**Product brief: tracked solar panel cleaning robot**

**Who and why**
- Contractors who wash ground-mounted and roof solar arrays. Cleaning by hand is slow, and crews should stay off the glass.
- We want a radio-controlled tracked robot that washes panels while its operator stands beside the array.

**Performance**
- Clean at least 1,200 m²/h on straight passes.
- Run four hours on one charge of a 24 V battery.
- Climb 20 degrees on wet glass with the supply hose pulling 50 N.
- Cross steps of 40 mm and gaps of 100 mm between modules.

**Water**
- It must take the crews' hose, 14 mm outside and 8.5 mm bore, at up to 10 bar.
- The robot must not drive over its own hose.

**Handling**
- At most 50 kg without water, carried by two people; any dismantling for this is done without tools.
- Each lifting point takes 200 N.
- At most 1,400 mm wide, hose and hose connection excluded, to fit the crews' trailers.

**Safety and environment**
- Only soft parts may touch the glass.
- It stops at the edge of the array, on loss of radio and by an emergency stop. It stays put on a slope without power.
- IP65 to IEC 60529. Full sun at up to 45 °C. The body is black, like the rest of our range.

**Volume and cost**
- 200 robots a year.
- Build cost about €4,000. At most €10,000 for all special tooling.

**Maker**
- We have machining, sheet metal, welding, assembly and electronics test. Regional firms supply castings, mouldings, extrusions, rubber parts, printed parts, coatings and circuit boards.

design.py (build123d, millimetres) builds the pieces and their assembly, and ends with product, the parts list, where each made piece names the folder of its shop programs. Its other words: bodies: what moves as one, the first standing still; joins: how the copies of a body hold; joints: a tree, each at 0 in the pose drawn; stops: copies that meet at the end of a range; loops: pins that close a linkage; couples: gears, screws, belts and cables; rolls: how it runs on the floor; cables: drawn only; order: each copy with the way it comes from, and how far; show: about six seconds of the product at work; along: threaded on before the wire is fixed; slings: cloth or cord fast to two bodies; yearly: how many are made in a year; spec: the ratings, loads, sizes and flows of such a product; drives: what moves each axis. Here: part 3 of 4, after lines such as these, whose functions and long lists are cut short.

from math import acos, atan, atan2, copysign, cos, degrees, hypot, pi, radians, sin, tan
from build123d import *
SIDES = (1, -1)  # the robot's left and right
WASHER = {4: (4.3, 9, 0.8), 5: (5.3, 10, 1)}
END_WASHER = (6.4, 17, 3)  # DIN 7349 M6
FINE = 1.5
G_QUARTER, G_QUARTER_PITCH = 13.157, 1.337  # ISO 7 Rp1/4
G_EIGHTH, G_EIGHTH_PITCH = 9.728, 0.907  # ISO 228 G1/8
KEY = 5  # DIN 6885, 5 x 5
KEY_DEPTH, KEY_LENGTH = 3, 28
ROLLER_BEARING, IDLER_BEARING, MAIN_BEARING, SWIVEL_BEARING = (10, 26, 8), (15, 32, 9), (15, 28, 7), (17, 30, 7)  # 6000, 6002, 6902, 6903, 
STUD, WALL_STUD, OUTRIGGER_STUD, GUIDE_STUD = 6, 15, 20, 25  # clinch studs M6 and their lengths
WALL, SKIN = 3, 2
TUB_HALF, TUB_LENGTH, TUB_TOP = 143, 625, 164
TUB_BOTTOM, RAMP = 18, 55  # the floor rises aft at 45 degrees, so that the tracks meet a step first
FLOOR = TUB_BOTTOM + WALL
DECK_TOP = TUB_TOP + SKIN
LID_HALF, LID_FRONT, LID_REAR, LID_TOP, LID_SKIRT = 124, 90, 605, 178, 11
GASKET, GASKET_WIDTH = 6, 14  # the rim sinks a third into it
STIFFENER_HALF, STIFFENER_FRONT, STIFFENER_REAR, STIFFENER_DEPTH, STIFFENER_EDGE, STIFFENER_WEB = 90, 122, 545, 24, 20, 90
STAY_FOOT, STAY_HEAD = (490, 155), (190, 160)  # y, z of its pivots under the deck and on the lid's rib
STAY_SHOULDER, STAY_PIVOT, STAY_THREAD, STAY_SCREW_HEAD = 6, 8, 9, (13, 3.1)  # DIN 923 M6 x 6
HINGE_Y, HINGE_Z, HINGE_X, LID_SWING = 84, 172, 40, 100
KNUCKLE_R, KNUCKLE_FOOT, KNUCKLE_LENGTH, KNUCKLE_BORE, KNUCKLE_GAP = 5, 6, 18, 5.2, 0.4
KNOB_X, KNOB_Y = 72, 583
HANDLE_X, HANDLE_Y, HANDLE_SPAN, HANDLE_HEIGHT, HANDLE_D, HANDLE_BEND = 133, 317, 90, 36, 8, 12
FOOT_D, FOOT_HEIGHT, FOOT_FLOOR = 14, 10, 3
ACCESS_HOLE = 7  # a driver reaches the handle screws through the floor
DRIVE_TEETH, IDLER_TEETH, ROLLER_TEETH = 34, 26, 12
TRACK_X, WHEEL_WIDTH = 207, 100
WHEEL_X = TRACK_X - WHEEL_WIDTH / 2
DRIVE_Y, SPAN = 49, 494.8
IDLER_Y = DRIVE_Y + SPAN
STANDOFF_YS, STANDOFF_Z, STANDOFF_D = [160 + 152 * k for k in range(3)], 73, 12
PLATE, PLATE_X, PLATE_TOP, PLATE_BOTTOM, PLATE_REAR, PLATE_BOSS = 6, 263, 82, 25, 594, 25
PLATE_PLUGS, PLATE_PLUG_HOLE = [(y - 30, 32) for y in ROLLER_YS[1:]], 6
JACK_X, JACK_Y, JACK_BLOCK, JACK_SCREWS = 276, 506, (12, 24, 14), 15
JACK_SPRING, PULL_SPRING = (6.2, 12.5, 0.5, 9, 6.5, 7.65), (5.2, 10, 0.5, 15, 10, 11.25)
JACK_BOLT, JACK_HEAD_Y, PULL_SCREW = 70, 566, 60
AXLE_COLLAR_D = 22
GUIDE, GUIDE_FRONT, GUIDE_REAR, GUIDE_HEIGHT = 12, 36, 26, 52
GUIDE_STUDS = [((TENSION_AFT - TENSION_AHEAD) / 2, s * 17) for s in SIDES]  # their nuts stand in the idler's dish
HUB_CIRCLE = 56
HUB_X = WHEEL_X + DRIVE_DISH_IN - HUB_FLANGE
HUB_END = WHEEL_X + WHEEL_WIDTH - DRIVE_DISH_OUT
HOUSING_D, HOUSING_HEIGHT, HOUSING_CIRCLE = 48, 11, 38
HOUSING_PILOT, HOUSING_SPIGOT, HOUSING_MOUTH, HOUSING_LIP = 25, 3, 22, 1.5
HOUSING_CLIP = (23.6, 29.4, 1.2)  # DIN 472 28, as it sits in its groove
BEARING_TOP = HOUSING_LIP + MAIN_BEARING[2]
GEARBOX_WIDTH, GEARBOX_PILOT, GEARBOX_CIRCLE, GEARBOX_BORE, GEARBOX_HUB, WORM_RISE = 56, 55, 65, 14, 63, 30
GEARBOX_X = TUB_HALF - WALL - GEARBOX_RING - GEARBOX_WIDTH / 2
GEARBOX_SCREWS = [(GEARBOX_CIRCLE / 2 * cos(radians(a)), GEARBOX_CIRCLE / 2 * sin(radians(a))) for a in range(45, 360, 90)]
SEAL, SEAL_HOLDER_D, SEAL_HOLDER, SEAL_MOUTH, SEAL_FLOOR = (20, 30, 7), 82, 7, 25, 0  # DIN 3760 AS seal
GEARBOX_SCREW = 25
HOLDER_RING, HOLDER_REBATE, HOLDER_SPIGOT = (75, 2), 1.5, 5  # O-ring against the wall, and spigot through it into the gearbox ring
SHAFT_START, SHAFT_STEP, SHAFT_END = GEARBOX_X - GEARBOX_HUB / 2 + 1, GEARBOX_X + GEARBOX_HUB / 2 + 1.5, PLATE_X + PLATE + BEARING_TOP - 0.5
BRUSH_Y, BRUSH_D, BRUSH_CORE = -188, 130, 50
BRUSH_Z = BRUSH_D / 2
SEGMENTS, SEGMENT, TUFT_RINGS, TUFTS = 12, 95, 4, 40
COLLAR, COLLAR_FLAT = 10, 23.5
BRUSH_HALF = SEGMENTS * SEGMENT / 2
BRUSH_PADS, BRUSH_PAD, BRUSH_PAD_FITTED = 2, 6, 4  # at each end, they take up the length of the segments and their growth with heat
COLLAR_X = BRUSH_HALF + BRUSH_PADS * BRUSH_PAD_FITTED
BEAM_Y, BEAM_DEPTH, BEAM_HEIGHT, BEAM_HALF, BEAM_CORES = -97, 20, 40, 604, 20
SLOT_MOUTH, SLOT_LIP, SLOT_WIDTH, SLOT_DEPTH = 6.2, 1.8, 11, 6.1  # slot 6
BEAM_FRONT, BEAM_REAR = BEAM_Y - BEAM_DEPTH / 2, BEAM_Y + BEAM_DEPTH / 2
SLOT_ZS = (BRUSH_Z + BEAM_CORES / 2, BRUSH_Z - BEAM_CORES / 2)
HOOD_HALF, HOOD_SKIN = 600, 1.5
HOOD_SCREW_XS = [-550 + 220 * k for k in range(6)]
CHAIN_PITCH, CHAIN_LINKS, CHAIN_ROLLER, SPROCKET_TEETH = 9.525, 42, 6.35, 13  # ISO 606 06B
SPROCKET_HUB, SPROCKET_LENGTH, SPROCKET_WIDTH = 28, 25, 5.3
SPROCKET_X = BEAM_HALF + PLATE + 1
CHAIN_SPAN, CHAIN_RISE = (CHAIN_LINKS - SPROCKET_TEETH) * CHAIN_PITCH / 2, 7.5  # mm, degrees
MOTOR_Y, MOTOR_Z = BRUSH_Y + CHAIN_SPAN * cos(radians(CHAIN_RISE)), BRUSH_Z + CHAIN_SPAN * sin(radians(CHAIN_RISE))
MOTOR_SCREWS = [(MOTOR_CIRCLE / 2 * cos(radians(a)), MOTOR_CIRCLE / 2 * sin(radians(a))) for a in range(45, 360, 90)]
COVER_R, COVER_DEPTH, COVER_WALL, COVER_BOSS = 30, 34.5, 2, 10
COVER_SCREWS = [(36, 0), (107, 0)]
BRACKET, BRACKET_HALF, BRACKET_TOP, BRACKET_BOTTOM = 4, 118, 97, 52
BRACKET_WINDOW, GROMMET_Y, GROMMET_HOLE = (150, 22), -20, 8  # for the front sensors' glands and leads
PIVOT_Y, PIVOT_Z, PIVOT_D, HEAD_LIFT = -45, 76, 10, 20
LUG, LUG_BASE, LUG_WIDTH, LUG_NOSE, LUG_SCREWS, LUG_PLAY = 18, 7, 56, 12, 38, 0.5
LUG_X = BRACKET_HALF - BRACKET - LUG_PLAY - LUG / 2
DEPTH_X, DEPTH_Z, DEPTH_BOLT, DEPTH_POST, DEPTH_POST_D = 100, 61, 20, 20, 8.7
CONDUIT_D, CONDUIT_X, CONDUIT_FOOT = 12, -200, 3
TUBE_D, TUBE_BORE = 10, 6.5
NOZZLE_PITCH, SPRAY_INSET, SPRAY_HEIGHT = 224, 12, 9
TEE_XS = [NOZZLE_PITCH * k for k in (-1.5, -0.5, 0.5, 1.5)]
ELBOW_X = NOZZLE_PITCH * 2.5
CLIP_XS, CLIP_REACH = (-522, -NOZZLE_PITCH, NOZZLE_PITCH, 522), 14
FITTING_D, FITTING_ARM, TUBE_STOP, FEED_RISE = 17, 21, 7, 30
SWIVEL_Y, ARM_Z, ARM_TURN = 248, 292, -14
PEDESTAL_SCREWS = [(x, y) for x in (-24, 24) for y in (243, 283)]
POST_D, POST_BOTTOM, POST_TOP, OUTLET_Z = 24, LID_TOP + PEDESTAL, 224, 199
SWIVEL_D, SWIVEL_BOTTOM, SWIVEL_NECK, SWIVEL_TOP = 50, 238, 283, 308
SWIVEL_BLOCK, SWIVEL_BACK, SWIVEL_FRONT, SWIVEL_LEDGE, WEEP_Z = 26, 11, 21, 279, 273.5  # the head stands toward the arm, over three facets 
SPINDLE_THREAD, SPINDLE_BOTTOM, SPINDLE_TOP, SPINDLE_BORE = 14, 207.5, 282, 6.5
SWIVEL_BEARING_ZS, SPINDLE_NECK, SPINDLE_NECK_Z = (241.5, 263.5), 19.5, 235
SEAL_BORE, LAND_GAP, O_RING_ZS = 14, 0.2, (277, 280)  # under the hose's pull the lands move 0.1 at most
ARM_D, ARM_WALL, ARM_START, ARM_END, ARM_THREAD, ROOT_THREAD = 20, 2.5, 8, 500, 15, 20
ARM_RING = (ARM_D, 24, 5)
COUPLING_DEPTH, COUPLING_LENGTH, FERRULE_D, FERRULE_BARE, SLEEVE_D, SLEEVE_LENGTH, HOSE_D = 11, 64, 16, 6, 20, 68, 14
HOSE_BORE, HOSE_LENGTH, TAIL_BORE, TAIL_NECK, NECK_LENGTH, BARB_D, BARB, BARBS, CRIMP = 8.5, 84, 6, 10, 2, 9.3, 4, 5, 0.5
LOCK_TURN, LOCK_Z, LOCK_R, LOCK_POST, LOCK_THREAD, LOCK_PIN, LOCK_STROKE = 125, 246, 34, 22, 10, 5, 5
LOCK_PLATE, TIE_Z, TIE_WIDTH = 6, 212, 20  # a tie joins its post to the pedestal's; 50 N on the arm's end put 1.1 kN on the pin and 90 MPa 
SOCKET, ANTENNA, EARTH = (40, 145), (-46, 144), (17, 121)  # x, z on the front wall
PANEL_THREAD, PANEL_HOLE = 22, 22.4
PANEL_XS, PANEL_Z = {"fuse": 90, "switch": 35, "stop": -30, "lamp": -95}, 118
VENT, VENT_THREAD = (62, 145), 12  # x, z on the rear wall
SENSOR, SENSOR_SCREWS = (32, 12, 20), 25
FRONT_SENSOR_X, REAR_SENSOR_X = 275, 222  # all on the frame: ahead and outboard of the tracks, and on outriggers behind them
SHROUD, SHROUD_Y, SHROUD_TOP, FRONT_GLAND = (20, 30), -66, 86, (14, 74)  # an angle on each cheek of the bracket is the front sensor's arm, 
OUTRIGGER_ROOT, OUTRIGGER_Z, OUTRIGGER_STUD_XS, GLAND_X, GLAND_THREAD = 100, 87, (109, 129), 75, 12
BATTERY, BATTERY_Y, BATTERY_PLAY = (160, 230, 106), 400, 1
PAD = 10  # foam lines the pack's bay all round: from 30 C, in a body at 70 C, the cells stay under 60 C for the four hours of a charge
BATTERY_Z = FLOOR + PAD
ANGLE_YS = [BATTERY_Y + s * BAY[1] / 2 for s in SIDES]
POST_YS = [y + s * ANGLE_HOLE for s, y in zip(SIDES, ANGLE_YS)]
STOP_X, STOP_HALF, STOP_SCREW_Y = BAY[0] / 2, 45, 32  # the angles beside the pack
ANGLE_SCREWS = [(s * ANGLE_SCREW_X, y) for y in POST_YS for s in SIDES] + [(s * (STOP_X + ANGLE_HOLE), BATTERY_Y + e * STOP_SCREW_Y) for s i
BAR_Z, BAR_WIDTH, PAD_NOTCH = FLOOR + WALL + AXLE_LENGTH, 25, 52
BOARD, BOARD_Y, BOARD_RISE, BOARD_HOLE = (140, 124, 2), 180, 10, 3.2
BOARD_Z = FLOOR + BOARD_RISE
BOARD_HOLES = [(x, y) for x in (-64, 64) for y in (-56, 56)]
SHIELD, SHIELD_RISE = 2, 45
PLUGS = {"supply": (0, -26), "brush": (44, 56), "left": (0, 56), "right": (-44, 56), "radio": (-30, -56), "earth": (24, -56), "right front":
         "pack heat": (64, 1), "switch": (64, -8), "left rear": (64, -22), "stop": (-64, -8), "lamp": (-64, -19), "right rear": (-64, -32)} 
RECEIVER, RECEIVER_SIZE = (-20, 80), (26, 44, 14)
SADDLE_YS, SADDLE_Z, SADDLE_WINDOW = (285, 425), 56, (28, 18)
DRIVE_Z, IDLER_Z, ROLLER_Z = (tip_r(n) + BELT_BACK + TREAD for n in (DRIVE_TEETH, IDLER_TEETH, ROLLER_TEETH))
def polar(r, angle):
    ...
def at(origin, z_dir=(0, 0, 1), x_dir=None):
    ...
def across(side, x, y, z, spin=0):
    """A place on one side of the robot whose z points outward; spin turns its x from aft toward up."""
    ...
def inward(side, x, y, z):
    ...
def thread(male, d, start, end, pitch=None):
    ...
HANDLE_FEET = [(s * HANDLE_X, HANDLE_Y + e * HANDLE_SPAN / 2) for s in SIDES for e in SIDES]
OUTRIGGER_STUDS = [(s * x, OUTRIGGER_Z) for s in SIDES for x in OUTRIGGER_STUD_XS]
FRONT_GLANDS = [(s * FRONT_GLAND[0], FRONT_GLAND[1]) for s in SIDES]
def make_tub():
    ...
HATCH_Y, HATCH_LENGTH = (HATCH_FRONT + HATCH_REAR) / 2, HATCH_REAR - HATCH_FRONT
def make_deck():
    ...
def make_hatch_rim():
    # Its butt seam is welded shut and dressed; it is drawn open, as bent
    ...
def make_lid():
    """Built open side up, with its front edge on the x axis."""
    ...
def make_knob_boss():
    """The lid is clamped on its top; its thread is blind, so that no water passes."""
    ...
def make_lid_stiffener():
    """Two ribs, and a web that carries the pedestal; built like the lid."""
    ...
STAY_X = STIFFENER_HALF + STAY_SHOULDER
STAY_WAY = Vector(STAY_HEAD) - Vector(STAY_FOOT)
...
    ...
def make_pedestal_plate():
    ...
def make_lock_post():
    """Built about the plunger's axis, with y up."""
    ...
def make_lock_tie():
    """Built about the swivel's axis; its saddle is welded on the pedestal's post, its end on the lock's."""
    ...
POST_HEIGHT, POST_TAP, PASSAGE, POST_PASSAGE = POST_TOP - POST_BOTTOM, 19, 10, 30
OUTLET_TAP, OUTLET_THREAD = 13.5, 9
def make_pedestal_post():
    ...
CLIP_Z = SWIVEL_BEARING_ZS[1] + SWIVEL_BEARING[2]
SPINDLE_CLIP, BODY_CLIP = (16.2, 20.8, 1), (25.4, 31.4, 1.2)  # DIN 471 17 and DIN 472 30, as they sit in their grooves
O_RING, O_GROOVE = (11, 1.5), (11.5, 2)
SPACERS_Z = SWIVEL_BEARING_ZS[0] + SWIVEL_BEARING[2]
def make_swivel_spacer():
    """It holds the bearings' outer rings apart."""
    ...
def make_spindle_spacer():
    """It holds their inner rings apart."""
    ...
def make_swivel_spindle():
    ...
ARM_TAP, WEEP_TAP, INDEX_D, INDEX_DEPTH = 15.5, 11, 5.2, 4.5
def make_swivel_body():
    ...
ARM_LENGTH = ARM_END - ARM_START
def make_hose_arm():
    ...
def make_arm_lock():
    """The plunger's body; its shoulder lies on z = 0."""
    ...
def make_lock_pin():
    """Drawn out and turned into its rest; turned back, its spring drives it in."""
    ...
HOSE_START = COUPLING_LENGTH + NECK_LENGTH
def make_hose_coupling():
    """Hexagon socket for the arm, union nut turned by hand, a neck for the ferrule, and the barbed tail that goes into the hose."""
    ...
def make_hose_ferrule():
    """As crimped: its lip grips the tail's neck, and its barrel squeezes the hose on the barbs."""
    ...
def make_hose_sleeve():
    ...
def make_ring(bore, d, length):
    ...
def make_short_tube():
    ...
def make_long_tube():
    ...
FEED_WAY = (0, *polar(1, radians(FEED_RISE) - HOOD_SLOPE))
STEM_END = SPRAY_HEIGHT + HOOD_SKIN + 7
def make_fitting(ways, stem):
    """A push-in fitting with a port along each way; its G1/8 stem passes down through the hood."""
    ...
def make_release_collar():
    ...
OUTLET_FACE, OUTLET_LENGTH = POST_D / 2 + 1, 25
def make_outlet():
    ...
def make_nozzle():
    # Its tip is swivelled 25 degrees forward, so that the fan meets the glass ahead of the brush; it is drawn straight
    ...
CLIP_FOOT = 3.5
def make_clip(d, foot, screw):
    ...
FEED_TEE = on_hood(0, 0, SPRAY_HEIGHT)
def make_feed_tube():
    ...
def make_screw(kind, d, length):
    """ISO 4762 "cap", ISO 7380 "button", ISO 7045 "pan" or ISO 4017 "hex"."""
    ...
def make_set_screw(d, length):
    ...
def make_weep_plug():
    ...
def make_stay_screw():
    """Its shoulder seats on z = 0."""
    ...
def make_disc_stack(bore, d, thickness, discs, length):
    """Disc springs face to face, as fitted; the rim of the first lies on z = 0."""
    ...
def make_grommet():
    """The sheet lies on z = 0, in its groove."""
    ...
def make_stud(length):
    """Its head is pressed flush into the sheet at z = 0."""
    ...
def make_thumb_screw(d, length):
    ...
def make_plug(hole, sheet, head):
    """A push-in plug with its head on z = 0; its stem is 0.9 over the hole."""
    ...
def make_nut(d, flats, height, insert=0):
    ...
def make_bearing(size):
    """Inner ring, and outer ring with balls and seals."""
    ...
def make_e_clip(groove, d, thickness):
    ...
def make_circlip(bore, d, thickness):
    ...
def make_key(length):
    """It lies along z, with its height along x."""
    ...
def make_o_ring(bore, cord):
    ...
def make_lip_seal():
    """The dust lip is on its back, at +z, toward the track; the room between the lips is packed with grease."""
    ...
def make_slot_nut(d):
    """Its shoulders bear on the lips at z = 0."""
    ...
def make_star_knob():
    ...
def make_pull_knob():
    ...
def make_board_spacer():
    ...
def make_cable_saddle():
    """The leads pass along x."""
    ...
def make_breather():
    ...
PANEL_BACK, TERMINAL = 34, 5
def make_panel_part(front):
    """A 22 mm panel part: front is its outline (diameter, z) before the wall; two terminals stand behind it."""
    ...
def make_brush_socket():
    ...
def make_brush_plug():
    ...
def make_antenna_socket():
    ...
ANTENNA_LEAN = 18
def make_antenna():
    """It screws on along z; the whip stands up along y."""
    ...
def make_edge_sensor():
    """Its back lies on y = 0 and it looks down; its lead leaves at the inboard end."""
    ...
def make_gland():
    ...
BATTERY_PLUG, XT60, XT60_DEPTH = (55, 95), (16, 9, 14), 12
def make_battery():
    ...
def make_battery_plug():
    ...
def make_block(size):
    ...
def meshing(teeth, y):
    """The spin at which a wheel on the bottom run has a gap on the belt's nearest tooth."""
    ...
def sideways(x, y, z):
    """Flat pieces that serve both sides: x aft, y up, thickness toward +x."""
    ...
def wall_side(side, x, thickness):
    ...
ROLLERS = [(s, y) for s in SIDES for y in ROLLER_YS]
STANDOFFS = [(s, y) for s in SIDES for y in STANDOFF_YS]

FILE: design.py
AXLE_ENDS = [(s, y, ROLLER_Z) for s, y in ROLLERS] + [(s, y, STANDOFF_Z) for s, y in STANDOFFS]
PLATE_FACE = PLATE_X + PLATE
ARM_FACE = BEAM_HALF + PLATE
SWIVEL = Pos(0, SWIVEL_Y, 0) * Rot(0, 0, ARM_TURN)
ALONG_ARM = lambda u: SWIVEL * at((u, 0, ARM_Z), (1, 0, 0), (0, 1, 0))
COUPLING_START = ARM_END - COUPLING_DEPTH
HOSE_END = COUPLING_START + HOSE_START + HOSE_LENGTH
AT_LOCK = Pos(0, SWIVEL_Y, 0) * Rot(0, 0, LOCK_TURN) * at((LOCK_R, 0, LOCK_Z), (1, 0, 0), (0, 1, 0))
LOCK_WAY = Vector(polar(1, radians(LOCK_TURN)))
BOARD_TOP = BOARD_Z + BOARD[2]
FRONTWARD, AFT, UPWARD, DOWNWARD = (0, -1, 0), (0, 1, 0), (0, 0, 1), (0, 0, -1)
on_front = lambda place, y=0: at((place[0], y, place[1]), FRONTWARD, (1, 0, 0))
behind_front = lambda place: at((place[0], WALL, place[1]), AFT, (1, 0, 0))
on_lug = lambda s: at((s * LUG_X, BEAM_REAR, BRUSH_Z), AFT, (-1, 0, 0))
on_motor = lambda x, spin=0: across(-1, x, MOTOR_Y, MOTOR_Z, CHAIN_RISE + spin)
on_brush = lambda s, x, spin=0: across(s, x, BRUSH_Y, BRUSH_Z, spin)
on_drive = lambda s, x, spin=0: across(s, x, DRIVE_Y, DRIVE_Z, spin)
on_spray = lambda x, way: on_hood(x, 0, SPRAY_HEIGHT) * at((0, 0, 0), way)
BRUSH_SPIN = CHAIN_RISE - 90 + 7 * 360 / SPROCKET_TEETH
MOTOR_SPIN = -90 + 6.5 * 360 / SPROCKET_TEETH
SPRAY_PORTS = [(x, (s, 0, 0)) for x in (*TEE_XS, 0) for s in SIDES] + [(s * ELBOW_X, (-s, 0, 0)) for s in SIDES] + [(0, FEED_WAY)]
OUTLET = at((0, SWIVEL_Y - OUTLET_FACE, OUTLET_Z), FRONTWARD)
UNDER_LID = at((0, LID_FRONT, LID_TOP), DOWNWARD, (-1, 0, 0))
aft_of_wall = lambda x, z, y=0: at((x, TUB_LENGTH + y, z), AFT, (1, 0, 0))
on_rear = lambda name: aft_of_wall(PANEL_XS[name], PANEL_Z)
WALL_NUTS = [aft_of_wall(x, z) * at((0, 0, -WALL), DOWNWARD) for x, z in (VENT, *((s * GLAND_X, OUTRIGGER_Z) for s in SIDES))] + [behind_front(place) for place in FRONT_GLANDS]
SENSORS = [(s * FRONT_SENSOR_X, SHROUD_Y + WALL, SHROUD_TOP - FRONT_SENSOR_DROP) for s in SIDES] + [(s * REAR_SENSOR_X, TUB_LENGTH + PLATE, OUTRIGGER_Z) for s in SIDES]
SENSOR_HOLES = [at((x + s * SENSOR_SCREWS / 2, y, z), AFT, (1, 0, 0)) for x, y, z in SENSORS for s in SIDES]

DEPTH_STOPS = [at((s * DEPTH_X, 0, DEPTH_Z), FRONTWARD, (1, 0, 0)) for s in SIDES]
HEAD_PINS = [inward(s, LUG_X - LUG / 2, PIVOT_Y, PIVOT_Z) for s in SIDES]
AT_STAY = across(1, STAY_X, *STAY_FOOT, degrees(atan2(STAY_WAY.Y, STAY_WAY.X)))
on_jack = lambda s, y: at((s * JACK_X, y, IDLER_Z), AFT, UPWARD)
on_pull = lambda s, y: at((s * (TUB_HALF + GUIDE / 2), IDLER_Y + GUIDE_REAR + y, IDLER_Z), AFT)
ON_BEAM = Pos(CONDUIT_X, BEAM_Y, BRUSH_Z + BEAM_HEIGHT / 2)

if __name__ == "__main__":
    button_4x12, button_5x16 = make_screw("button", 4, 12), make_screw("button", 5, 16)
    cap_5x12, cap_5x35 = make_screw("cap", 5, 12), make_screw("cap", 5, 35)
    button_6x16, button_4x16, cap_4x16, cap_3x20 = make_screw("button", 6, 16), make_screw("button", 4, 16), make_screw("cap", 4, 16), make_screw("cap", 3, 20)
    lock_nut_4, lock_nut_5, lock_nut_6, nut_6 = make_nut(4, 7, 3.2, 1.8), make_nut(5, 8, 4.7, 1.5), make_nut(6, 10, 5.2, 1.8), make_nut(6, 10, 5.2)
    wall_stud, outrigger_stud, guide_stud, depth_post = make_stud(WALL_STUD), make_stud(OUTRIGGER_STUD), make_stud(GUIDE_STUD), make_ring(6, DEPTH_POST_D, DEPTH_POST)
    side_angle, outrigger, gearbox_ring, axle_collar, housing_clip = make_side_angle(), make_outrigger(), make_gearbox_ring(), make_axle_collar(), make_circlip(*HOUSING_CLIP)
    access_plug, plate_plug, gland, wall_nut, thumb_screw = make_plug(ACCESS_HOLE, WALL, 1.5), make_plug(PLATE_PLUG_HOLE, PLATE, 4), make_gland(), make_nut(VENT_THREAD, 17, 5), make_thumb_screw(5, 16)
    washer_4, washer_5, end_washer = make_ring(*WASHER[4]), make_ring(*WASHER[5]), make_ring(*END_WASHER)
    roller_inner, roller_outer = make_bearing(ROLLER_BEARING)
    idler_inner, idler_outer = make_bearing(IDLER_BEARING)
    main_inner, main_outer = make_bearing(MAIN_BEARING)
    swivel_inner, swivel_outer = make_bearing(SWIVEL_BEARING)
    knuckle, hinge_pin, handle, handle_foot = make_knuckle(), make_hinge_pin(), make_handle(), make_handle_foot()
    cross_angle, standoff, side_plate, idler_guide, jack_block = make_cross_angle(), make_standoff(), make_side_plate(), make_idler_guide(), make_jack_block()
    drive_wheel, idler_wheel, roller, wheel_hub = make_drive_wheel(), make_idler_wheel(), make_roller(), make_wheel_hub()
    drive_shaft, idler_axle, roller_axle = make_drive_shaft(), make_idler_axle(), make_roller_axle()
    drive_spacer, idler_spacer, roller_spacer = make_drive_spacer(), make_idler_spacer(), make_roller_spacer()
    seal_holder, lip_seal, housing = make_seal_holder(), make_lip_seal(), make_bearing_housing()
    belt, tread, gearmotor, worm_wheel = make_track_belt(), make_track_tread(), make_track_gearmotor(), make_worm_wheel()
    head_lug, head_plunger, head_pin, brush_collar, segment, sprocket = make_head_lug(), make_head_plunger(), make_head_pin(), make_brush_collar(), make_brush_segment(), make_sprocket()
    long_key, short_key, slot_nut, set_screw = make_key(KEY_LENGTH), make_key(SPROCKET_KEY), make_slot_nut(5), make_set_screw(5, SET_SCREW)
    nozzle_tee, elbow = make_fitting([(1, 0, 0), (-1, 0, 0)], True), make_fitting([(1, 0, 0)], True)
    nozzle, release_collar, tube_clip, short_tube, long_tube = make_nozzle(), make_release_collar(), make_clip(TUBE_D, CLIP_FOOT, 4), make_short_tube(), make_long_tube()
    knob_boss, board_pillar, board_spacer, cable_saddle = make_knob_boss(), make_nut(3, 5.5, BOARD_RISE), make_board_spacer(), make_cable_saddle()
    holder_ring, brush_pad, bay_side, bay_end, shroud, grommet = make_o_ring(*HOLDER_RING), make_brush_pad(), make_bay_side(), make_bay_end(), make_sensor_shroud(), make_grommet()
    jack_spring, pull_spring, stay_screw = make_disc_stack(*JACK_SPRING[:5]), make_disc_stack(*PULL_SPRING[:5]), make_stay_screw()
    panel_nut, sensor_nut, edge_sensor, star_knob = make_nut(PANEL_THREAD, 26, 4), make_nut(3, 5.5, 2.4, 1.6), make_edge_sensor(), make_star_knob()
    hinge_clip, o_ring = make_e_clip(4, 9, 0.7), make_o_ring(*O_RING)
    gearbox_screw, pull_screw, jack_bolt = make_screw("cap", 6, GEARBOX_SCREW), make_screw("cap", 5, PULL_SCREW), make_screw("hex", 6, JACK_BOLT)
    jack_screw, depth_bolt, cross_screw, cover_screw = make_screw("button", 4, 20), make_screw("hex", 6, DEPTH_BOLT), make_screw("button", 5, 45), make_screw("cap", 4, 40)
    button_5x8, pan_3x8, motor_screw, beam_screw = make_screw("button", 5, 8), make_screw("pan", 3, 8), make_screw("hex", 4, 16), make_screw("cap", 5, 20)

    assembly = Compound(children=[
        Location() * make_tub(),  # Tub-1
        Pos(0, 0, TUB_TOP) * make_deck(),  # Deck-1
        Pos(0, HATCH_Y, DECK_TOP) * make_hatch_rim(),  # Hatch rim-1
        *[sideways(wall_side(s, HINGE_X + KNUCKLE_GAP / 2, KNUCKLE_LENGTH) + KNUCKLE_LENGTH, HINGE_Y, HINGE_Z) * Rot(180, 0, 90) * knuckle for s in SIDES],  # Deck knuckle
        *[sideways(wall_side(s, HINGE_X - KNUCKLE_GAP / 2 - KNUCKLE_LENGTH, KNUCKLE_LENGTH), HINGE_Y, HINGE_Z) * knuckle for s in SIDES],  # Lid knuckle
        *[inward(s, HINGE_X + KNUCKLE_GAP / 2 + KNUCKLE_LENGTH, HINGE_Y, HINGE_Z) * hinge_pin for s in SIDES],  # Hinge pin
        *[inward(s, HINGE_X + KNUCKLE_GAP / 2 + KNUCKLE_LENGTH - HINGE_GRIP - 0.05, HINGE_Y, HINGE_Z) * Rot(0, 0, s * 90) * hinge_clip for s in SIDES],  # Hinge clip
        UNDER_LID * make_lid(),  # Lid-1
        UNDER_LID * Pos(0, 0, SKIN) * make_lid_stiffener(),  # Lid stiffener-1
        sideways(STAY_X + STAY_SHOULDER, *STAY_FOOT) * make_stay_lug(),  # Stay lug-1
        AT_STAY * make_lid_stay(),  # Lid stay-1
        AT_STAY * make_stay_rod(),  # Stay rod-1
        *[place * stay_screw for place in (inward(1, STAY_X + STAY_SHOULDER, *STAY_FOOT), across(1, STIFFENER_HALF, *STAY_HEAD))],  # Stay screw
        inward(1, STIFFENER_HALF - WALL, *STAY_HEAD) * make_nut(6, 10, 3.2),  # Stay nut-1
        Pos(0, HATCH_Y, LID_TOP - SKIN - GASKET) * make_lid_gasket(),  # Lid gasket-1
        *[Pos(s * KNOB_X, KNOB_Y, LID_TOP) * star_knob for s in SIDES],  # Star knob
        *[Pos(s * KNOB_X, KNOB_Y, DECK_TOP) * knob_boss for s in SIDES],  # Knob boss
        Pos(0, KNOB_Y, LID_TOP) * make_nut(4, 7, 3.2),  # Pull knob nut-1
        Pos(0, KNOB_Y, LID_TOP + 3.2) * make_pull_knob(),  # Pull knob-1
        at((0, KNOB_Y, LID_TOP - SKIN), DOWNWARD) * button_4x12,  # Pull knob screw-1
        *[Pos(s * HANDLE_X, HANDLE_Y, DECK_TOP + FOOT_FLOOR) * Rot(0, 0, 90) * handle for s in SIDES],  # Handle
        *[Pos(x, y, DECK_TOP) * handle_foot for x, y in HANDLE_FEET],  # Handle foot
        *[at((x, y, TUB_TOP), DOWNWARD) * cap_5x12 for x, y in HANDLE_FEET],  # Handle screw
        *[at((x, y, TUB_BOTTOM), DOWNWARD) * access_plug for x, y in HANDLE_FEET],  # Access plug

        *[Pos(0, y, FLOOR) * Rot(0, 0, 90 - s * 90) * cross_angle for s, y in zip(SIDES, ANGLE_YS)],  # Cross angle
        *[Pos(s * STOP_X, BATTERY_Y, FLOOR) * Rot(0, 0, -s * 90) * side_angle for s in SIDES],  # Side angle
        *[at((x, y, TUB_BOTTOM), DOWNWARD) * button_5x16 for x, y in ANGLE_SCREWS],  # Angle screw
        *[Pos(x, y, FLOOR + WALL) * lock_nut_5 for x, y in ANGLE_SCREWS],  # Angle nut
        *[Pos(0, y, FLOOR + WALL) * standoff for y in POST_YS],  # Battery post
        *[Pos(0, y, TUB_BOTTOM) * wall_stud for y in POST_YS],  # Post stud
        Pos(0, BATTERY_Y, FLOOR) * make_bay_floor(),  # Bay floor-1
        *[inward(s, STOP_X, BATTERY_Y, BATTERY_Z + BAY_HEIGHT / 2) * bay_side for s in SIDES],  # Bay side
        *[at((0, y, BATTERY_Z + BAY_HEIGHT / 2), (0, -s, 0), (1, 0, 0)) * bay_end for s, y in zip(SIDES, ANGLE_YS)],  # Bay end
        Pos(0, BATTERY_Y, BATTERY_Z) * make_battery(),  # Battery-1
        Pos(BATTERY_PLUG[0], BATTERY_Y + BATTERY_PLUG[1], BATTERY_Z + BATTERY[2] - XT60_DEPTH) * make_battery_plug(),  # Battery plug-1
        Pos(0, BATTERY_Y, BAR_Z) * make_battery_bar(),  # Battery bar-1
        Pos(0, BATTERY_Y, BAR_Z - PAD) * make_battery_pad(),  # Battery pad-1
        *[Pos(0, y, BAR_Z + PLATE) * thumb_screw for y in POST_YS],  # Bar screw
        *[Pos(x, BOARD_Y + y, FLOOR) * board_pillar for x, y in BOARD_HOLES],  # Board pillar
        *[at((x, BOARD_Y + y, TUB_BOTTOM), DOWNWARD) * pan_3x8 for x, y in BOARD_HOLES],  # Pillar screw
        Pos(0, BOARD_Y, BOARD_Z) * make_controller_board(),  # Controller board-1
        *[Pos(x, BOARD_Y + y, BOARD_TOP) * board_spacer for x, y in BOARD_HOLES],  # Board spacer
        Pos(0, BOARD_Y, BOARD_TOP + SHIELD_RISE) * make_drip_shield(),  # Drip shield-1
        *[Pos(x, BOARD_Y + y, BOARD_TOP + SHIELD_RISE + SHIELD) * pan_3x8 for x, y in BOARD_HOLES],  # Shield screw
        Pos(*RECEIVER, FLOOR) * make_block(RECEIVER_SIZE),  # Receiver-1
        *[inward(s, TUB_HALF - WALL, y, SADDLE_Z) * cable_saddle for s in SIDES for y in SADDLE_YS],  # Cable saddle
        aft_of_wall(*VENT) * make_breather(),  # Breather-1
        *[place * gland for place in [*(aft_of_wall(s * GLAND_X, OUTRIGGER_Z) for s in SIDES), *map(on_front, FRONT_GLANDS)]],  # Gland
        *[place * wall_nut for place in WALL_NUTS],  # Wall nut
        *[aft_of_wall(x, z, -WALL) * outrigger_stud for x, z in OUTRIGGER_STUDS],  # Outrigger stud
        *[aft_of_wall(0, OUTRIGGER_Z) * Rot(0, 0, 90 - s * 90) * outrigger for s in SIDES],  # Outrigger
        *[aft_of_wall(x, z, PLATE) * lock_nut_6 for x, z in OUTRIGGER_STUDS],  # Outrigger nut
        *[Pos(place) * edge_sensor for place in SENSORS],  # Edge sensor
        *[place * cap_3x20 for place in [*(hole * at((0, 0, -WALL), DOWNWARD) for hole in SENSOR_HOLES[:4]), *(hole * Pos(0, 0, SENSOR[1]) for hole in SENSOR_HOLES[4:])]],  # Sensor screw
        *[hole * Pos(0, 0, SENSOR[1]) * sensor_nut for hole in SENSOR_HOLES[:4]],  # Sensor nut
        on_rear("fuse") * make_panel_part([(28, 0), (28, 3), (20, 3), (19, 14)]),  # Fuse holder-1
        on_rear("switch") * make_panel_part([(29, 0), (29, 3), (22, 4), (20, 8)]),  # Main switch-1
        on_rear("stop") * make_panel_part([(29, 0), (29, 8), (20, 8), (20, 14), (40, 15), (39, 21), (24, 26)]),  # Stop button-1
        on_rear("lamp") * make_panel_part([(29, 0), (29, 5), (26, 10), (14, 13)]),  # Warning lamp-1
        on_front(SOCKET) * make_brush_socket(),  # Brush socket-1
        *[place * panel_nut for place in [*(on_rear(name) * at((0, 0, -WALL), DOWNWARD) for name in PANEL_XS), behind_front(SOCKET)]],  # Panel nut
        on_front(SOCKET, -3) * make_brush_plug(),  # Brush plug-1
        on_front(EARTH) * button_4x12,  # Earth screw-1
        behind_front(EARTH) * lock_nut_4,  # Earth nut-1
        on_front(ANTENNA) * make_antenna_socket(),  # Antenna socket-1
        on_front(ANTENNA) * make_nut(6.35, 8, 2),  # Antenna nut-1
        on_front(ANTENNA, -3) * Rot(0, 0, ANTENNA_LEAN) * make_antenna(),  # Antenna-1

        *[Pos(s * GEARBOX_X, DRIVE_Y, DRIVE_Z) * gearmotor for s in SIDES],  # Track gearmotor
        *[on_drive(s, GEARBOX_X, 90) * worm_wheel for s in SIDES],  # Worm wheel
        *[on_drive(s, GEARBOX_X + GEARBOX_WIDTH / 2) * gearbox_ring for s in SIDES],  # Gearbox ring
        *[on_drive(s, SHAFT_START, 90) * drive_shaft for s in SIDES],  # Drive shaft
        *[on_drive(s, SHAFT_START, 90) * Pos(d / 2 - KEY_DEPTH, 0, z) * long_key for s in SIDES for d, z, _ in SHAFT_SEATS],  # Drive key
        *[on_drive(s, SHAFT_END + 0.5) * end_washer for s in SIDES],  # Shaft washer
        *[on_drive(s, SHAFT_END + 0.5 + END_WASHER[2]) * button_6x16 for s in SIDES],  # Shaft screw
        *[on_drive(s, TUB_HALF) * seal_holder for s in SIDES],  # Seal holder
        *[on_drive(s, TUB_HALF + HOLDER_REBATE / 2) * holder_ring for s in SIDES],  # Holder ring
        *[on_drive(s, TUB_HALF + SEAL_FLOOR) * lip_seal for s in SIDES],  # Lip seal
        *[on_drive(s, TUB_HALF + SEAL_HOLDER) * Pos(p) * gearbox_screw for s in SIDES for p in GEARBOX_SCREWS],  # Gearbox screw
        *[on_drive(s, HUB_X, 90) * wheel_hub for s in SIDES],  # Wheel hub
        *[on_drive(s, WHEEL_X, 90) * Rot(0, 0, -180 / DRIVE_TEETH) * drive_wheel for s in SIDES],  # Drive wheel
        *[on_drive(s, HUB_END, a) * Pos(HUB_CIRCLE / 2, 0, 0) * washer_5 for s in SIDES for a in range(0, 360, 90)],  # Hub washer
        *[on_drive(s, HUB_END, a) * Pos(HUB_CIRCLE / 2, 0, WASHER[5][2]) * cap_5x35 for s in SIDES for a in range(0, 360, 90)],  # Hub screw
        *[on_drive(s, HUB_END) * drive_spacer for s in SIDES],  # Drive spacer
        *[on_drive(s, PLATE_FACE + HOUSING_LIP) * main_inner for s in SIDES],  # Drive bearing inner
        *[on_drive(s, PLATE_FACE + HOUSING_LIP) * main_outer for s in SIDES],  # Drive bearing outer
        *[on_drive(s, PLATE_FACE) * housing for s in SIDES],  # Drive housing
        *[on_drive(s, PLATE_FACE + BEARING_TOP) * housing_clip for s in SIDES],  # Drive circlip
        *[on_drive(s, PLATE_FACE + HOUSING_HEIGHT) * Pos(p) * button_4x16 for s in SIDES for p in HOUSING_SCREWS],  # Drive housing screw

        *[across(s, WHEEL_X, y, ROLLER_Z, meshing(ROLLER_TEETH, y)) * roller for s, y in ROLLERS],  # Roller
        *[across(s, WHEEL_X + z, y, ROLLER_Z) * roller_inner for s, y in ROLLERS for z in ROLLER_SEATS],  # Roller bearing inner
        *[across(s, WHEEL_X + z, y, ROLLER_Z) * roller_outer for s, y in ROLLERS for z in ROLLER_SEATS],  # Roller bearing outer
        *[across(s, TUB_HALF, y, ROLLER_Z) * roller_axle for s, y in ROLLERS],  # Roller axle
        *[inward(s, PLATE_X, y, ROLLER_Z) * roller_spacer for s, y in ROLLERS],  # Roller spacer
        *[across(s, TUB_HALF, y, STANDOFF_Z) * standoff for s, y in STANDOFFS],  # Standoff
        *[across(s, TUB_HALF - WALL, y, z) * wall_stud for s, y, z in AXLE_ENDS],  # Wall stud
        *[across(s, PLATE_FACE, y, z) * button_5x16 for s, y, z in AXLE_ENDS],  # Plate screw
        *[across(s, WHEEL_X, IDLER_Y, IDLER_Z, meshing(IDLER_TEETH, IDLER_Y)) * idler_wheel for s in SIDES],  # Idler wheel
        *[across(s, WHEEL_X + z, IDLER_Y, IDLER_Z) * idler_inner for s in SIDES for z in IDLER_SEATS],  # Idler bearing inner
        *[across(s, WHEEL_X + z, IDLER_Y, IDLER_Z) * idler_outer for s in SIDES for z in IDLER_SEATS],  # Idler bearing outer
        *[across(s, IDLER_AXLE_X, IDLER_Y, IDLER_Z) * idler_axle for s in SIDES],  # Idler axle
        *[across(s, WHEEL_X + IDLER_SEATS[1] + IDLER_BEARING[2], IDLER_Y, IDLER_Z) * idler_spacer for s in SIDES],  # Idler spacer
        *[across(s, TUB_HALF, IDLER_Y, IDLER_Z) * idler_guide for s in SIDES],  # Idler guide
        *[across(s, TUB_HALF - WALL, IDLER_Y + y, IDLER_Z + z) * guide_stud for s in SIDES for y, z in GUIDE_STUDS],  # Guide stud
        *[across(s, TUB_HALF + GUIDE, IDLER_Y + y, IDLER_Z + z) * lock_nut_6 for s in SIDES for y, z in GUIDE_STUDS],  # Guide nut
        *[on_pull(s, 0) * pull_spring for s in SIDES],  # Pull spring
        *[on_pull(s, PULL_SPRING[4]) * pull_screw for s in SIDES],  # Pull screw
        *[sideways(s * TRACK_X, DRIVE_Y, DRIVE_Z) * belt for s in SIDES],  # Track belt
        *[sideways(s * TRACK_X, DRIVE_Y, DRIVE_Z) * tread for s in SIDES],  # Track tread
        *[sideways(wall_side(s, PLATE_X, PLATE), 0, 0) * side_plate for s in SIDES],  # Side plate
        *[across(s, PLATE_FACE, y, z) * plate_plug for s in SIDES for y, z in PLATE_PLUGS],  # Plate plug
        *[across(s, AXLE_COLLAR_X, IDLER_Y, IDLER_Z) * axle_collar for s in SIDES],  # Axle collar
        *[across(s, PLATE_FACE, JACK_Y - JACK_BLOCK[0] / 2, IDLER_Z) * jack_block for s in SIDES],  # Jack block
        *[across(s, PLATE_FACE + JACK_BLOCK[2], y, z) * jack_screw for s in SIDES for y, z in SIDE_PLATE_TAPS[2:]],  # Block screw
        *[on_jack(s, JACK_HEAD_Y) * jack_bolt for s in SIDES],  # Jack bolt
        *[on_jack(s, IDLER_Y + AXLE_COLLAR_D / 2) * nut_6 for s in SIDES],  # Jack nut
        *[on_jack(s, JACK_Y) * jack_spring for s in SIDES],  # Jack spring
        *[on_jack(s, JACK_Y + JACK_SPRING[4]) * lock_nut_6 for s in SIDES],  # Spring nut

        Location() * make_head_bracket(),  # Head bracket-1
        *[at((s * SHROUD_X, SHROUD_Y, SHROUD_TOP), DOWNWARD, (-1, 0, 0)) * shroud for s in SIDES],  # Sensor shroud
        *[inward(s, BRACKET_HALF, GROMMET_Y, FRONT_GLAND[1]) * grommet for s in SIDES],  # Grommet
        *[place * head_plunger for place in HEAD_PINS],  # Head plunger
        *[place * head_pin for place in HEAD_PINS],  # Head pin
        Pos(0, BEAM_Y, BRUSH_Z) * make_beam(),  # Beam-1
        *[on_lug(s) * head_lug for s in SIDES],  # Head lug
        *[on_lug(s) * Pos(x, y, -SLOT_LIP) * slot_nut for s in SIDES for x, y in LUG_HOLES],  # Lug nut
        *[on_lug(s) * Pos(x, y, LUG_BASE) * cap_5x12 for s in SIDES for x, y in LUG_HOLES],  # Lug screw
        *[place * depth_post for place in DEPTH_STOPS],  # Depth post
        *[place * Pos(0, 0, -BEAM_REAR - LUG_REACH - 4) * depth_bolt for place in DEPTH_STOPS],  # Depth bolt
        *[place * Pos(0, 0, DEPTH_POST) * nut_6 for place in DEPTH_STOPS],  # Depth nut
        ON_BEAM * Pos(0, 0, -SLOT_LIP) * slot_nut,  # Conduit nut-1
        ON_BEAM * Pos(0, CLIP_REACH, 0) * Rot(0, 0, 180) * make_clip(CONDUIT_D, CONDUIT_FOOT, 5),  # Conduit clip-1
        ON_BEAM * Pos(0, 0, CONDUIT_FOOT) * button_5x8,  # Conduit screw-1
        Location() * make_hood(),  # Hood-1
        *[on_front((x, SLOT_ZS[0]), BEAM_FRONT + SLOT_LIP) * slot_nut for x in HOOD_SCREW_XS],  # Hood nut
        *[on_front((x, SLOT_ZS[0]), BEAM_FRONT - HOOD_SKIN) * washer_5 for x in HOOD_SCREW_XS],  # Hood washer
        *[on_front((x, SLOT_ZS[0]), BEAM_FRONT - HOOD_SKIN - WASHER[5][2]) * button_5x8 for x in HOOD_SCREW_XS],  # Hood screw
        sideways(BEAM_HALF, BRUSH_Y, BRUSH_Z) * make_end_arm(),  # End arm-1
        sideways(-ARM_FACE, BRUSH_Y, BRUSH_Z) * make_drive_plate(),  # Drive plate-1
        *[across(s, ARM_FACE, BEAM_Y, z) * beam_screw for s in SIDES for z in SLOT_ZS],  # Beam screw
        *[inward(s, BEAM_HALF, BRUSH_Y, BRUSH_Z) * housing for s in SIDES],  # Brush housing
        *[inward(s, x, BRUSH_Y, BRUSH_Z) * main_inner for s, x in zip(SIDES, BRUSH_BEARING_XS)],  # Brush bearing inner
        *[inward(s, x, BRUSH_Y, BRUSH_Z) * main_outer for s, x in zip(SIDES, BRUSH_BEARING_XS)],  # Brush bearing outer
        inward(-1, BEAM_HALF - BEARING_TOP, BRUSH_Y, BRUSH_Z) * housing_clip,  # Brush circlip-1
        *[inward(s, BEAM_HALF - HOUSING_HEIGHT, BRUSH_Y, BRUSH_Z) * Pos(p) * button_4x16 for s in SIDES for p in HOUSING_SCREWS],  # Brush housing screw
        on_brush(1, 0, BRUSH_SPIN) * make_core_tube(),  # Core tube-1
        *[on_brush(1, k * SEGMENT - BRUSH_HALF, BRUSH_SPIN) * segment for k in range(SEGMENTS)],  # Brush segment
        *[on_brush(s, BRUSH_HALF + (k + 0.5) * BRUSH_PAD_FITTED - BRUSH_PAD / 2, BRUSH_SPIN) * brush_pad for s in SIDES for k in range(BRUSH_PADS)],  # Brush pad

        *[on_brush(s, COLLAR_X, BRUSH_SPIN) * brush_collar for s in SIDES],  # Brush collar
        on_brush(1, STUB_X, BRUSH_SPIN) * make_idle_stub(),  # Idle stub-1
        on_brush(-1, STUB_X, BRUSH_SPIN) * make_drive_stub(),  # Drive stub-1
        *[on_brush(s, CROSS_SCREW_X, BRUSH_SPIN) * at((COLLAR_FLAT, 0, 0), (1, 0, 0)) * cross_screw for s in SIDES],  # Cross screw
        on_brush(1, BRUSH_BEARING_XS[0]) * end_washer,  # Stub washer-1
        on_brush(1, BRUSH_BEARING_XS[0] + END_WASHER[2]) * make_screw("cap", 6, 12),  # Stub screw-1
        on_motor(BEAM_HALF) * make_brush_gearmotor(),  # Brush gearmotor-1
        on_motor(BEAM_HALF, MOTOR_SPIN) * make_brush_motor_shaft(),  # Brush motor shaft-1
        *[on_motor(ARM_FACE) * Pos(p) * washer_4 for p in MOTOR_SCREWS],  # Motor washer
        *[on_motor(ARM_FACE + WASHER[4][2]) * Pos(p) * motor_screw for p in MOTOR_SCREWS],  # Motor screw
        *[place * sprocket for place in (on_brush(-1, SPROCKET_X, BRUSH_SPIN), on_motor(SPROCKET_X, MOTOR_SPIN))],  # Sprocket
        *[place * Pos(JOURNAL / 2 - KEY_DEPTH, 0, SPROCKET_LENGTH / 2) * short_key for place in (on_brush(-1, SPROCKET_X, BRUSH_SPIN), on_motor(SPROCKET_X, MOTOR_SPIN))],  # Sprocket key
        *[place * at((JOURNAL / 2 - KEY_DEPTH + KEY + SET_SCREW, 0, SET_SCREW_Z), (1, 0, 0)) * set_screw for place in (on_brush(-1, SPROCKET_X, BRUSH_SPIN), on_motor(SPROCKET_X, MOTOR_SPIN))],  # Sprocket screw
        on_brush(1, SPROCKET_WIDTH / 2 - SPROCKET_X - SPROCKET_LENGTH, CHAIN_RISE) * make_chain(),  # Chain-1
        on_brush(-1, ARM_FACE, CHAIN_RISE) * make_chain_cover(),  # Chain cover-1
        *[on_brush(-1, ARM_FACE + COVER_DEPTH, CHAIN_RISE) * Pos(p) * cover_screw for p in COVER_SCREWS],  # Cover screw

        *[on_hood(x, 0, SPRAY_HEIGHT) * nozzle_tee for x in TEE_XS],  # Nozzle tee
        *[on_hood(s * ELBOW_X, 0, SPRAY_HEIGHT) * Rot(0, 0, 90 + s * 90) * elbow for s in SIDES],  # Nozzle elbow
        FEED_TEE * make_fitting([(1, 0, 0), (-1, 0, 0), FEED_WAY], False),  # Feed tee-1
        *[place * release_collar for place in [*(on_spray(x, way) * Pos(0, 0, FITTING_ARM) for x, way in SPRAY_PORTS), OUTLET * Pos(0, 0, OUTLET_LENGTH)]],  # Release collar
        *[on_spray(s * TUBE_STOP, (s, 0, 0)) * short_tube for s in SIDES],  # Short tube
        *[on_spray(x + s * TUBE_STOP, (s, 0, 0)) * long_tube for x, s in zip(TEE_XS, (-1, -1, 1, 1))],  # Long tube
        *[on_hood(x, 0, -HOOD_SKIN) * Rot(180, 0, 0) * nozzle for x in (*TEE_XS, ELBOW_X, -ELBOW_X)],  # Nozzle
        *[on_hood(x) * tube_clip for x in CLIP_XS],  # Tube clip
        *[on_hood(x, CLIP_REACH, CLIP_FOOT) * button_4x12 for x in CLIP_XS],  # Clip screw
        *[on_hood(x, CLIP_REACH, -HOOD_SKIN) * Rot(180, 0, 0) * lock_nut_4 for x in CLIP_XS],  # Clip nut
        Location() * make_feed_tube(),  # Feed tube-1
        Pos(0, SWIVEL_Y, LID_TOP) * make_pedestal_plate(),  # Pedestal plate-1
        Pos(0, SWIVEL_Y, POST_BOTTOM) * make_pedestal_post(),  # Pedestal post-1
        AT_LOCK * Pos(0, 0, -LOCK_PLATE) * make_lock_post(),  # Lock post-1
        Pos(0, SWIVEL_Y, TIE_Z) * Rot(0, 0, LOCK_TURN) * make_lock_tie(),  # Lock tie-1
        AT_LOCK * make_arm_lock(),  # Arm lock-1
        AT_LOCK * make_lock_pin(),  # Lock pin-1
        *[Pos(x, y, POST_BOTTOM) * cap_4x16 for x, y in PEDESTAL_SCREWS],  # Pedestal screw
        *[at((x, y, LID_TOP - SKIN - WALL), DOWNWARD) * lock_nut_4 for x, y in PEDESTAL_SCREWS],  # Pedestal nut
        OUTLET * make_outlet(),  # Outlet-1
        Pos(0, SWIVEL_Y, SPINDLE_BOTTOM) * make_swivel_spindle(),  # Swivel spindle-1
        *[Pos(0, SWIVEL_Y, z) * swivel_inner for z in SWIVEL_BEARING_ZS],  # Swivel bearing inner
        *[Pos(0, SWIVEL_Y, z) * swivel_outer for z in SWIVEL_BEARING_ZS],  # Swivel bearing outer
        Pos(0, SWIVEL_Y, SPACERS_Z) * make_swivel_spacer(),  # Swivel spacer-1
        Pos(0, SWIVEL_Y, SPACERS_Z) * make_spindle_spacer(),  # Spindle spacer-1
        Pos(0, SWIVEL_Y, CLIP_Z) * make_circlip(*SPINDLE_CLIP),  # Spindle circlip-1
        Pos(0, SWIVEL_Y, SWIVEL_BEARING_ZS[0] - BODY_CLIP[2]) * make_circlip(*BODY_CLIP),  # Body circlip-1
        *[Pos(0, SWIVEL_Y, z) * o_ring for z in O_RING_ZS],  # Swivel seal
        SWIVEL * Pos(0, 0, SWIVEL_BOTTOM) * make_swivel_body(),  # Swivel body-1
        SWIVEL * at((SWIVEL_D / 2 - 0.3, 0, WEEP_Z), (1, 0, 0)) * make_weep_plug(),  # Weep plug-1
        ALONG_ARM(ARM_START) * make_hose_arm(),  # Hose arm-1
        ALONG_ARM(SWIVEL_FRONT) * make_ring(*ARM_RING),  # Arm ring-1
        ALONG_ARM(COUPLING_START) * make_hose_coupling(),  # Hose coupling-1
        ALONG_ARM(COUPLING_START + COUPLING_LENGTH) * make_hose_ferrule(),  # Hose ferrule-1
        ALONG_ARM(COUPLING_START + HOSE_START) * make_ring(HOSE_BORE, HOSE_D, HOSE_LENGTH),  # Supply hose-1
        ALONG_ARM(COUPLING_START + COUPLING_LENGTH + FERRULE_BARE) * make_hose_sleeve(),  # Hose sleeve-1
    ])

# ---------------------------------------------------------------- Product

ALUMINIUM, SHEET, PROFILE = "aluminium 6061-T6", "aluminium 5052-H32", "aluminium 6063-T6"
STAINLESS, FREE_STAINLESS, ACETAL = "stainless steel 304", "stainless steel 303", "acetal (POM)"
BLACK, GLOSS_BLACK, BRIGHT, STEEL, WHITE = "#25282d paint", "#10141c paint", "aluminium", "stainless steel", "#f4f2ea plastic"


def made(name, material, finish, folder=None, **more):
    return {name: {"folder": folder or name.lower().replace(" ", "_"), "material": material, "finish": finish, **more}}


def standard(size, *names):
    return {name: {"bought": size, "finish": STEEL, "material": STAINLESS} for name in names}


def bought(name, what, material, finish, grams, *threads, **more):
    return {name: {"bought": what, "material": material, "finish": finish, "grams": grams, **({"threads": list(threads)} if threads else {}), **more}}


def along_z(male, d, z0, z1, pitch=None, x=0, y=0):
    return thread(male, d, (x, y, z0), (x, y, z1), pitch)


def sealing(kind, d, length, *names):
    what = f"sealing screw {kind} M{d} x {length}, with a captive seal under its head"
    return {name: bought(name, what, STAINLESS, STEEL, round(0.006 * d * d * (length + d), 1), along_z(True, d, 0, -length))[name] for name in names}


def copy(name, *numbers):
    return [f"{name}-{n}" for n in numbers or (1,)]


def some(name, count, batch=0):
    """The copies of one batch, where each side, roller or end takes count of them."""
    return copy(name, *range(batch * count + 1, (batch + 1) * count + 1))


def each(batch, *names):
    return [f"{name}-{batch + 1}" for name in names]


def joined(these, those, how):
    return [[a, b, how] for a, b in zip(these, those * (len(these) // len(those)))]


def put(copies, way=None, travel=40):
    return {"put": copies, **({"from": list(way), "travel": travel} if way is not None else {})}


def by_hatch(copies, *moves):
    """Pieces inside the body: the moves lead from their place to under the hatch, through which they come."""
    return {"put": copies, "path": [*map(list, moves), [0, 0, 200]]}


def group(name, steps, way, travel):
    return [{"group": name, "steps": steps}, put(["@" + name], way, travel)]


def hinge(name, on, place, axis=(1, 0, 0), **more):
    return {"name": name, "type": "hinge", "on": on, "moves": name, "at": list(place), "axis": list(axis), **more}


def cable(d, finish, *points):
    return {"d": d, "finish": finish, "through": [[p[2] if len(p) > 2 else "frame", list(p[0]), list(p[1])] for p in points]}


def lead(d, finish, *corners, on="frame"):
    """A cable on one body: straight runs, with a bend of 3.2 diameters at each corner."""
    corners = [Vector(p) for p in corners]
    ways = [(b - a).normalized() for a, b in zip(corners, corners[1:])]
    points = [(corners[0], ways[0])]
    for corner, before, after in zip(corners[1:], ways, ways[1:]):
        cut = 3.2 * d * tan(radians(before.get_angle(after)) / 2)
        points += [(corner - before * cut, before), (corner + after * cut, after)]
    return cable(d, finish, *((*point, on) for point in (*points, (corners[-1], ways[-1]))))


def plug(name, z, dx=0, dy=0):
    """A lead's first run, from its plug on the board up to the height z."""
    x, y = PLUGS[name]
    return (x + dx, BOARD_Y + y + dy, BOARD_TOP), (x + dx, BOARD_Y + y + dy, z)


def terminal(name, pole, clear=22):
    """A lead's last run, into a part on the rear wall."""
    x, y = PANEL_XS[name] + pole * TERMINAL, TUB_LENGTH - PANEL_BACK
    return (x, y - clear, PANEL_Z), (x, y, PANEL_Z)


WORM_UNIT = "DC gear motor 24 V 120 W 3000 rpm with self-locking worm 60:1, size 030, hollow bore 14"
BRUSH_UNIT = "DC gear motor 24 V 150 W 3000 rpm, planetary 12:1, IP65"
TRACK_UNIT = "timing belt 540 H 400 with guide rib and bonded chevron tread"
LOCK_UNIT = "index plunger M10 x 1, pin 5, with spring and rest position"
PIVOT_UNIT = "index plunger M16 x 1.5, hardened pin 10, stroke 12, with spring and rest position"
STAY_UNIT = "self-locking telescopic lid stay, 300 to 431 between eyes, 500 N, with sprung catch and release button"
DISC_STACK = "stack of disc springs DIN 2093, bore {}, {} x {}, {} discs, fitted length {}, free length {}"
PANEL = along_z(True, PANEL_THREAD, 0, -14, FINE)
STEM = along_z(True, G_EIGHTH, -SPRAY_HEIGHT, -STEM_END, G_EIGHTH_PITCH)

# The screws of the running gear, the head and the stay go in with threadlocker, the water's threads with pipe sealant; neither is drawn
# The parts in the body's walls and floor seal with their own gaskets, which are drawn as part of their flanges
pieces = {
    **made("Tub", SHEET, BLACK), **made("Deck", SHEET, BLACK), **made("Hatch rim", PROFILE, BLACK), **made("Lid", SHEET, BLACK),
    **made("Deck knuckle", ALUMINIUM, BLACK, "knuckle"), **made("Lid knuckle", ALUMINIUM, BLACK, "knuckle"),
    **made("Knob boss", ALUMINIUM, BLACK), **made("Lid stiffener", SHEET, BRIGHT), **made("Brush pad", "foam", "black foam"),
    **made("Lid gasket", "foam", "black foam"), **made("Handle", STAINLESS, "chrome"), **made("Handle foot", FREE_STAINLESS, STEEL),
    **made("Side angle", PROFILE, BRIGHT), **made("Outrigger", ALUMINIUM, BLACK), **made("Gearbox ring", ALUMINIUM, BRIGHT), **made("Axle collar", ALUMINIUM, BLACK),
    **made("Cross angle", PROFILE, BRIGHT), **made("Battery post", ALUMINIUM, BRIGHT, "standoff"), **made("Battery bar", ALUMINIUM, BRIGHT),
    **made("Battery pad", "foam", "black foam"), **made("Controller board", "FR4", "green"), **made("Drip shield", "acrylic", "clear"),
    **made("Drive shaft", "stainless steel 420", STEEL), **made("Seal holder", ALUMINIUM, BRIGHT), **made("Wheel hub", ALUMINIUM, BRIGHT),
    **made("Drive wheel", ACETAL, WHITE), **made("Idler wheel", ACETAL, WHITE), **made("Roller", ACETAL, WHITE),
    **made("Drive spacer", ALUMINIUM, BRIGHT), **made("Idler spacer", ALUMINIUM, BRIGHT), **made("Roller spacer", ALUMINIUM, BRIGHT),
    **made("Drive housing", ALUMINIUM, BRIGHT, "bearing_housing"), **made("Brush housing", ALUMINIUM, BRIGHT, "bearing_housing"),
    **made("Roller axle", FREE_STAINLESS, STEEL), **made("Idler axle", FREE_STAINLESS, STEEL), **made("Standoff", ALUMINIUM, BRIGHT),
    **made("Idler guide", ALUMINIUM, BRIGHT), **made("Side plate", ALUMINIUM, BRIGHT), **made("Jack block", ALUMINIUM, BRIGHT),
    **made("Head bracket", SHEET, BLACK), **made("Sensor shroud", PROFILE, BLACK), **made("Head lug", ALUMINIUM, BLACK),
    **made("Beam", PROFILE, BLACK), **made("Hood", SHEET, GLOSS_BLACK), **made("End arm", ALUMINIUM, BLACK), **made("Drive plate", ALUMINIUM, BLACK),
    **made("Core tube", PROFILE, BRIGHT), **made("Brush collar", ALUMINIUM, BRIGHT), **made("Idle stub", FREE_STAINLESS, STEEL),
    **made("Drive stub", FREE_STAINLESS, STEEL), **made("Chain cover", "ASA", "black plastic"),
    **made("Short tube", "TPU", "black plastic"), **made("Long tube", "TPU", "black plastic"),
    **made("Bay floor", "foam", "black foam"), **made("Bay side", "foam", "black foam"), **made("Bay end", "foam", "black foam"), **made("Stay lug", ALUMINIUM, BLACK),
    **made("Pedestal plate", STAINLESS, BLACK), **made("Lock post", STAINLESS, BLACK), **made("Lock tie", STAINLESS, BLACK),
    **made("Swivel spacer", FREE_STAINLESS, STEEL), **made("Spindle spacer", FREE_STAINLESS, STEEL),
    **made("Pedestal post", STAINLESS, BLACK, threads=[
        along_z(False, SPINDLE_THREAD, POST_HEIGHT, POST_HEIGHT - POST_TAP, FINE),
        thread(False, G_QUARTER, (0, -POST_D / 2, OUTLET_Z - POST_BOTTOM), (0, OUTLET_TAP - POST_D / 2, OUTLET_Z - POST_BOTTOM), G_QUARTER_PITCH)]),
    **made("Swivel spindle", FREE_STAINLESS, STEEL, threads=[along_z(True, SPINDLE_THREAD, 0, POST_TOP - SPINDLE_BOTTOM - 2.5, FINE)]),
    **made("Swivel body", "brass C360", "brass", threads=[
        thread(False, ARM_D, (SWIVEL_FRONT, 0, ARM_Z - SWIVEL_BOTTOM), (SWIVEL_FRONT - ARM_TAP, 0, ARM_Z - SWIVEL_BOTTOM), FINE)]),
    **made("Hose arm", STAINLESS, "chrome", threads=[along_z(True, ARM_D, 0, ROOT_THREAD, FINE), along_z(True, ARM_D, ARM_LENGTH, ARM_LENGTH - ARM_THREAD, FINE)]),

    **standard("ISO7380 M4x12", "Pull knob screw", "Clip screw"), **standard("ISO4032 M4", "Pull knob nut"),
    **standard("ISO7380 M4x16", "Drive housing screw", "Brush housing screw"), **standard("ISO7380 M4x20", "Block screw"),
    **standard("ISO7380 M5x8", "Hood screw", "Conduit screw"), **standard("ISO7380 M5x16", "Plate screw"),
    **standard("ISO7380 M5x45", "Cross screw"), **standard("ISO7380 M6x16", "Shaft screw"), **standard("ISO4762 M6x12", "Stub screw"),
    **standard("ISO4762 M3x20", "Sensor screw"), **standard("ISO4762 M4x16", "Pedestal screw"), **standard("ISO4762 M4x40", "Cover screw"), **standard("ISO4762 M5x12", "Lug screw"),
    **standard("ISO4762 M5x20", "Beam screw"), **standard("ISO4762 M5x35", "Hub screw"), **standard("ISO4017 M4x16", "Motor screw"),
    **standard(f"STUD M6x{WALL_STUD}", "Wall stud", "Post stud"), **standard(f"STUD M6x{OUTRIGGER_STUD}", "Outrigger stud"), **standard(f"STUD M6x{GUIDE_STUD}", "Guide stud"),
    **standard(f"STANDOFF M6x{DEPTH_POST}", "Depth post"), **standard("ISO7040 M6", "Guide nut", "Outrigger nut", "Spring nut"), **standard("ISO10511 M3", "Sensor nut"),
    **bought("Bar screw", "knurled thumb screw DIN 464 M5 x 16", STAINLESS, STEEL, 16, along_z(True, 5, 0, -16)),
    **bought("Access plug", "sealing plug for a 7 mm hole", "rubber EPDM", "black rubber", 0.5), **bought("Plate plug", "plug for a 6 mm hole", "rubber EPDM", "black rubber", 0.6),
    **standard(f"ISO4017 M6x{JACK_BOLT}", "Jack bolt"), **standard(f"ISO4017 M6x{DEPTH_BOLT}", "Depth bolt"), **standard("ISO7045 M3x8", "Shield screw"),
    **standard(f"ISO4026 M5x{SET_SCREW}", "Sprocket screw"),
    **bought("Weep plug", "vented screw plug M5 x 5, bore 2.4, with a locking patch in its thread", STAINLESS, "blackened steel", 0.5, along_z(True, 5, 0, -SET_SCREW)),
    **standard("ISO10511 M4", "Earth nut", "Clip nut"), **standard("ISO7040 M5", "Angle nut"), **standard("ISO4032 M6", "Jack nut", "Depth nut"),
    **standard("ISO7089 M4", "Motor washer"), **standard("ISO7089 M5", "Hub washer", "Hood washer"),
    **sealing("ISO 7045", 3, 8, "Pillar screw"), **sealing("ISO 7380", 4, 12, "Earth screw"), **sealing("ISO 7380", 5, 16, "Angle screw"),
    **sealing("ISO 4762", 5, 12, "Handle screw"), **sealing("ISO 4762", 6, GEARBOX_SCREW, "Gearbox screw"),
    **bought("Pedestal nut", "sealing nut M4, with a captive seal on its face and in its thread", STAINLESS, STEEL, 1, along_z(False, 4, 0, 5)),
    **standard("DIN6799 4", "Hinge clip"), **standard("ISO4035 M6", "Stay nut"),
    **standard("BEARING 6000", "Roller bearing inner", "Roller bearing outer"), **standard("BEARING 6002", "Idler bearing inner", "Idler bearing outer"),
    **standard("BEARING 6902", *(f"{place} bearing {ring}" for place in ("Drive", "Brush") for ring in ("inner", "outer"))),
    **standard("BEARING 6903", "Swivel bearing inner", "Swivel bearing outer"),
    **{name: {"bought": f"ORING {bore}x{cord}", "material": "rubber NBR", "finish": "black rubber"} for name, (bore, cord) in (("Swivel seal", O_RING), ("Holder ring", HOLDER_RING))},
    **bought("Shaft washer", "thick washer DIN 7349 M6", STAINLESS, STEEL, 5), **bought("Stub washer", "thick washer DIN 7349 M6", STAINLESS, STEEL, 5),
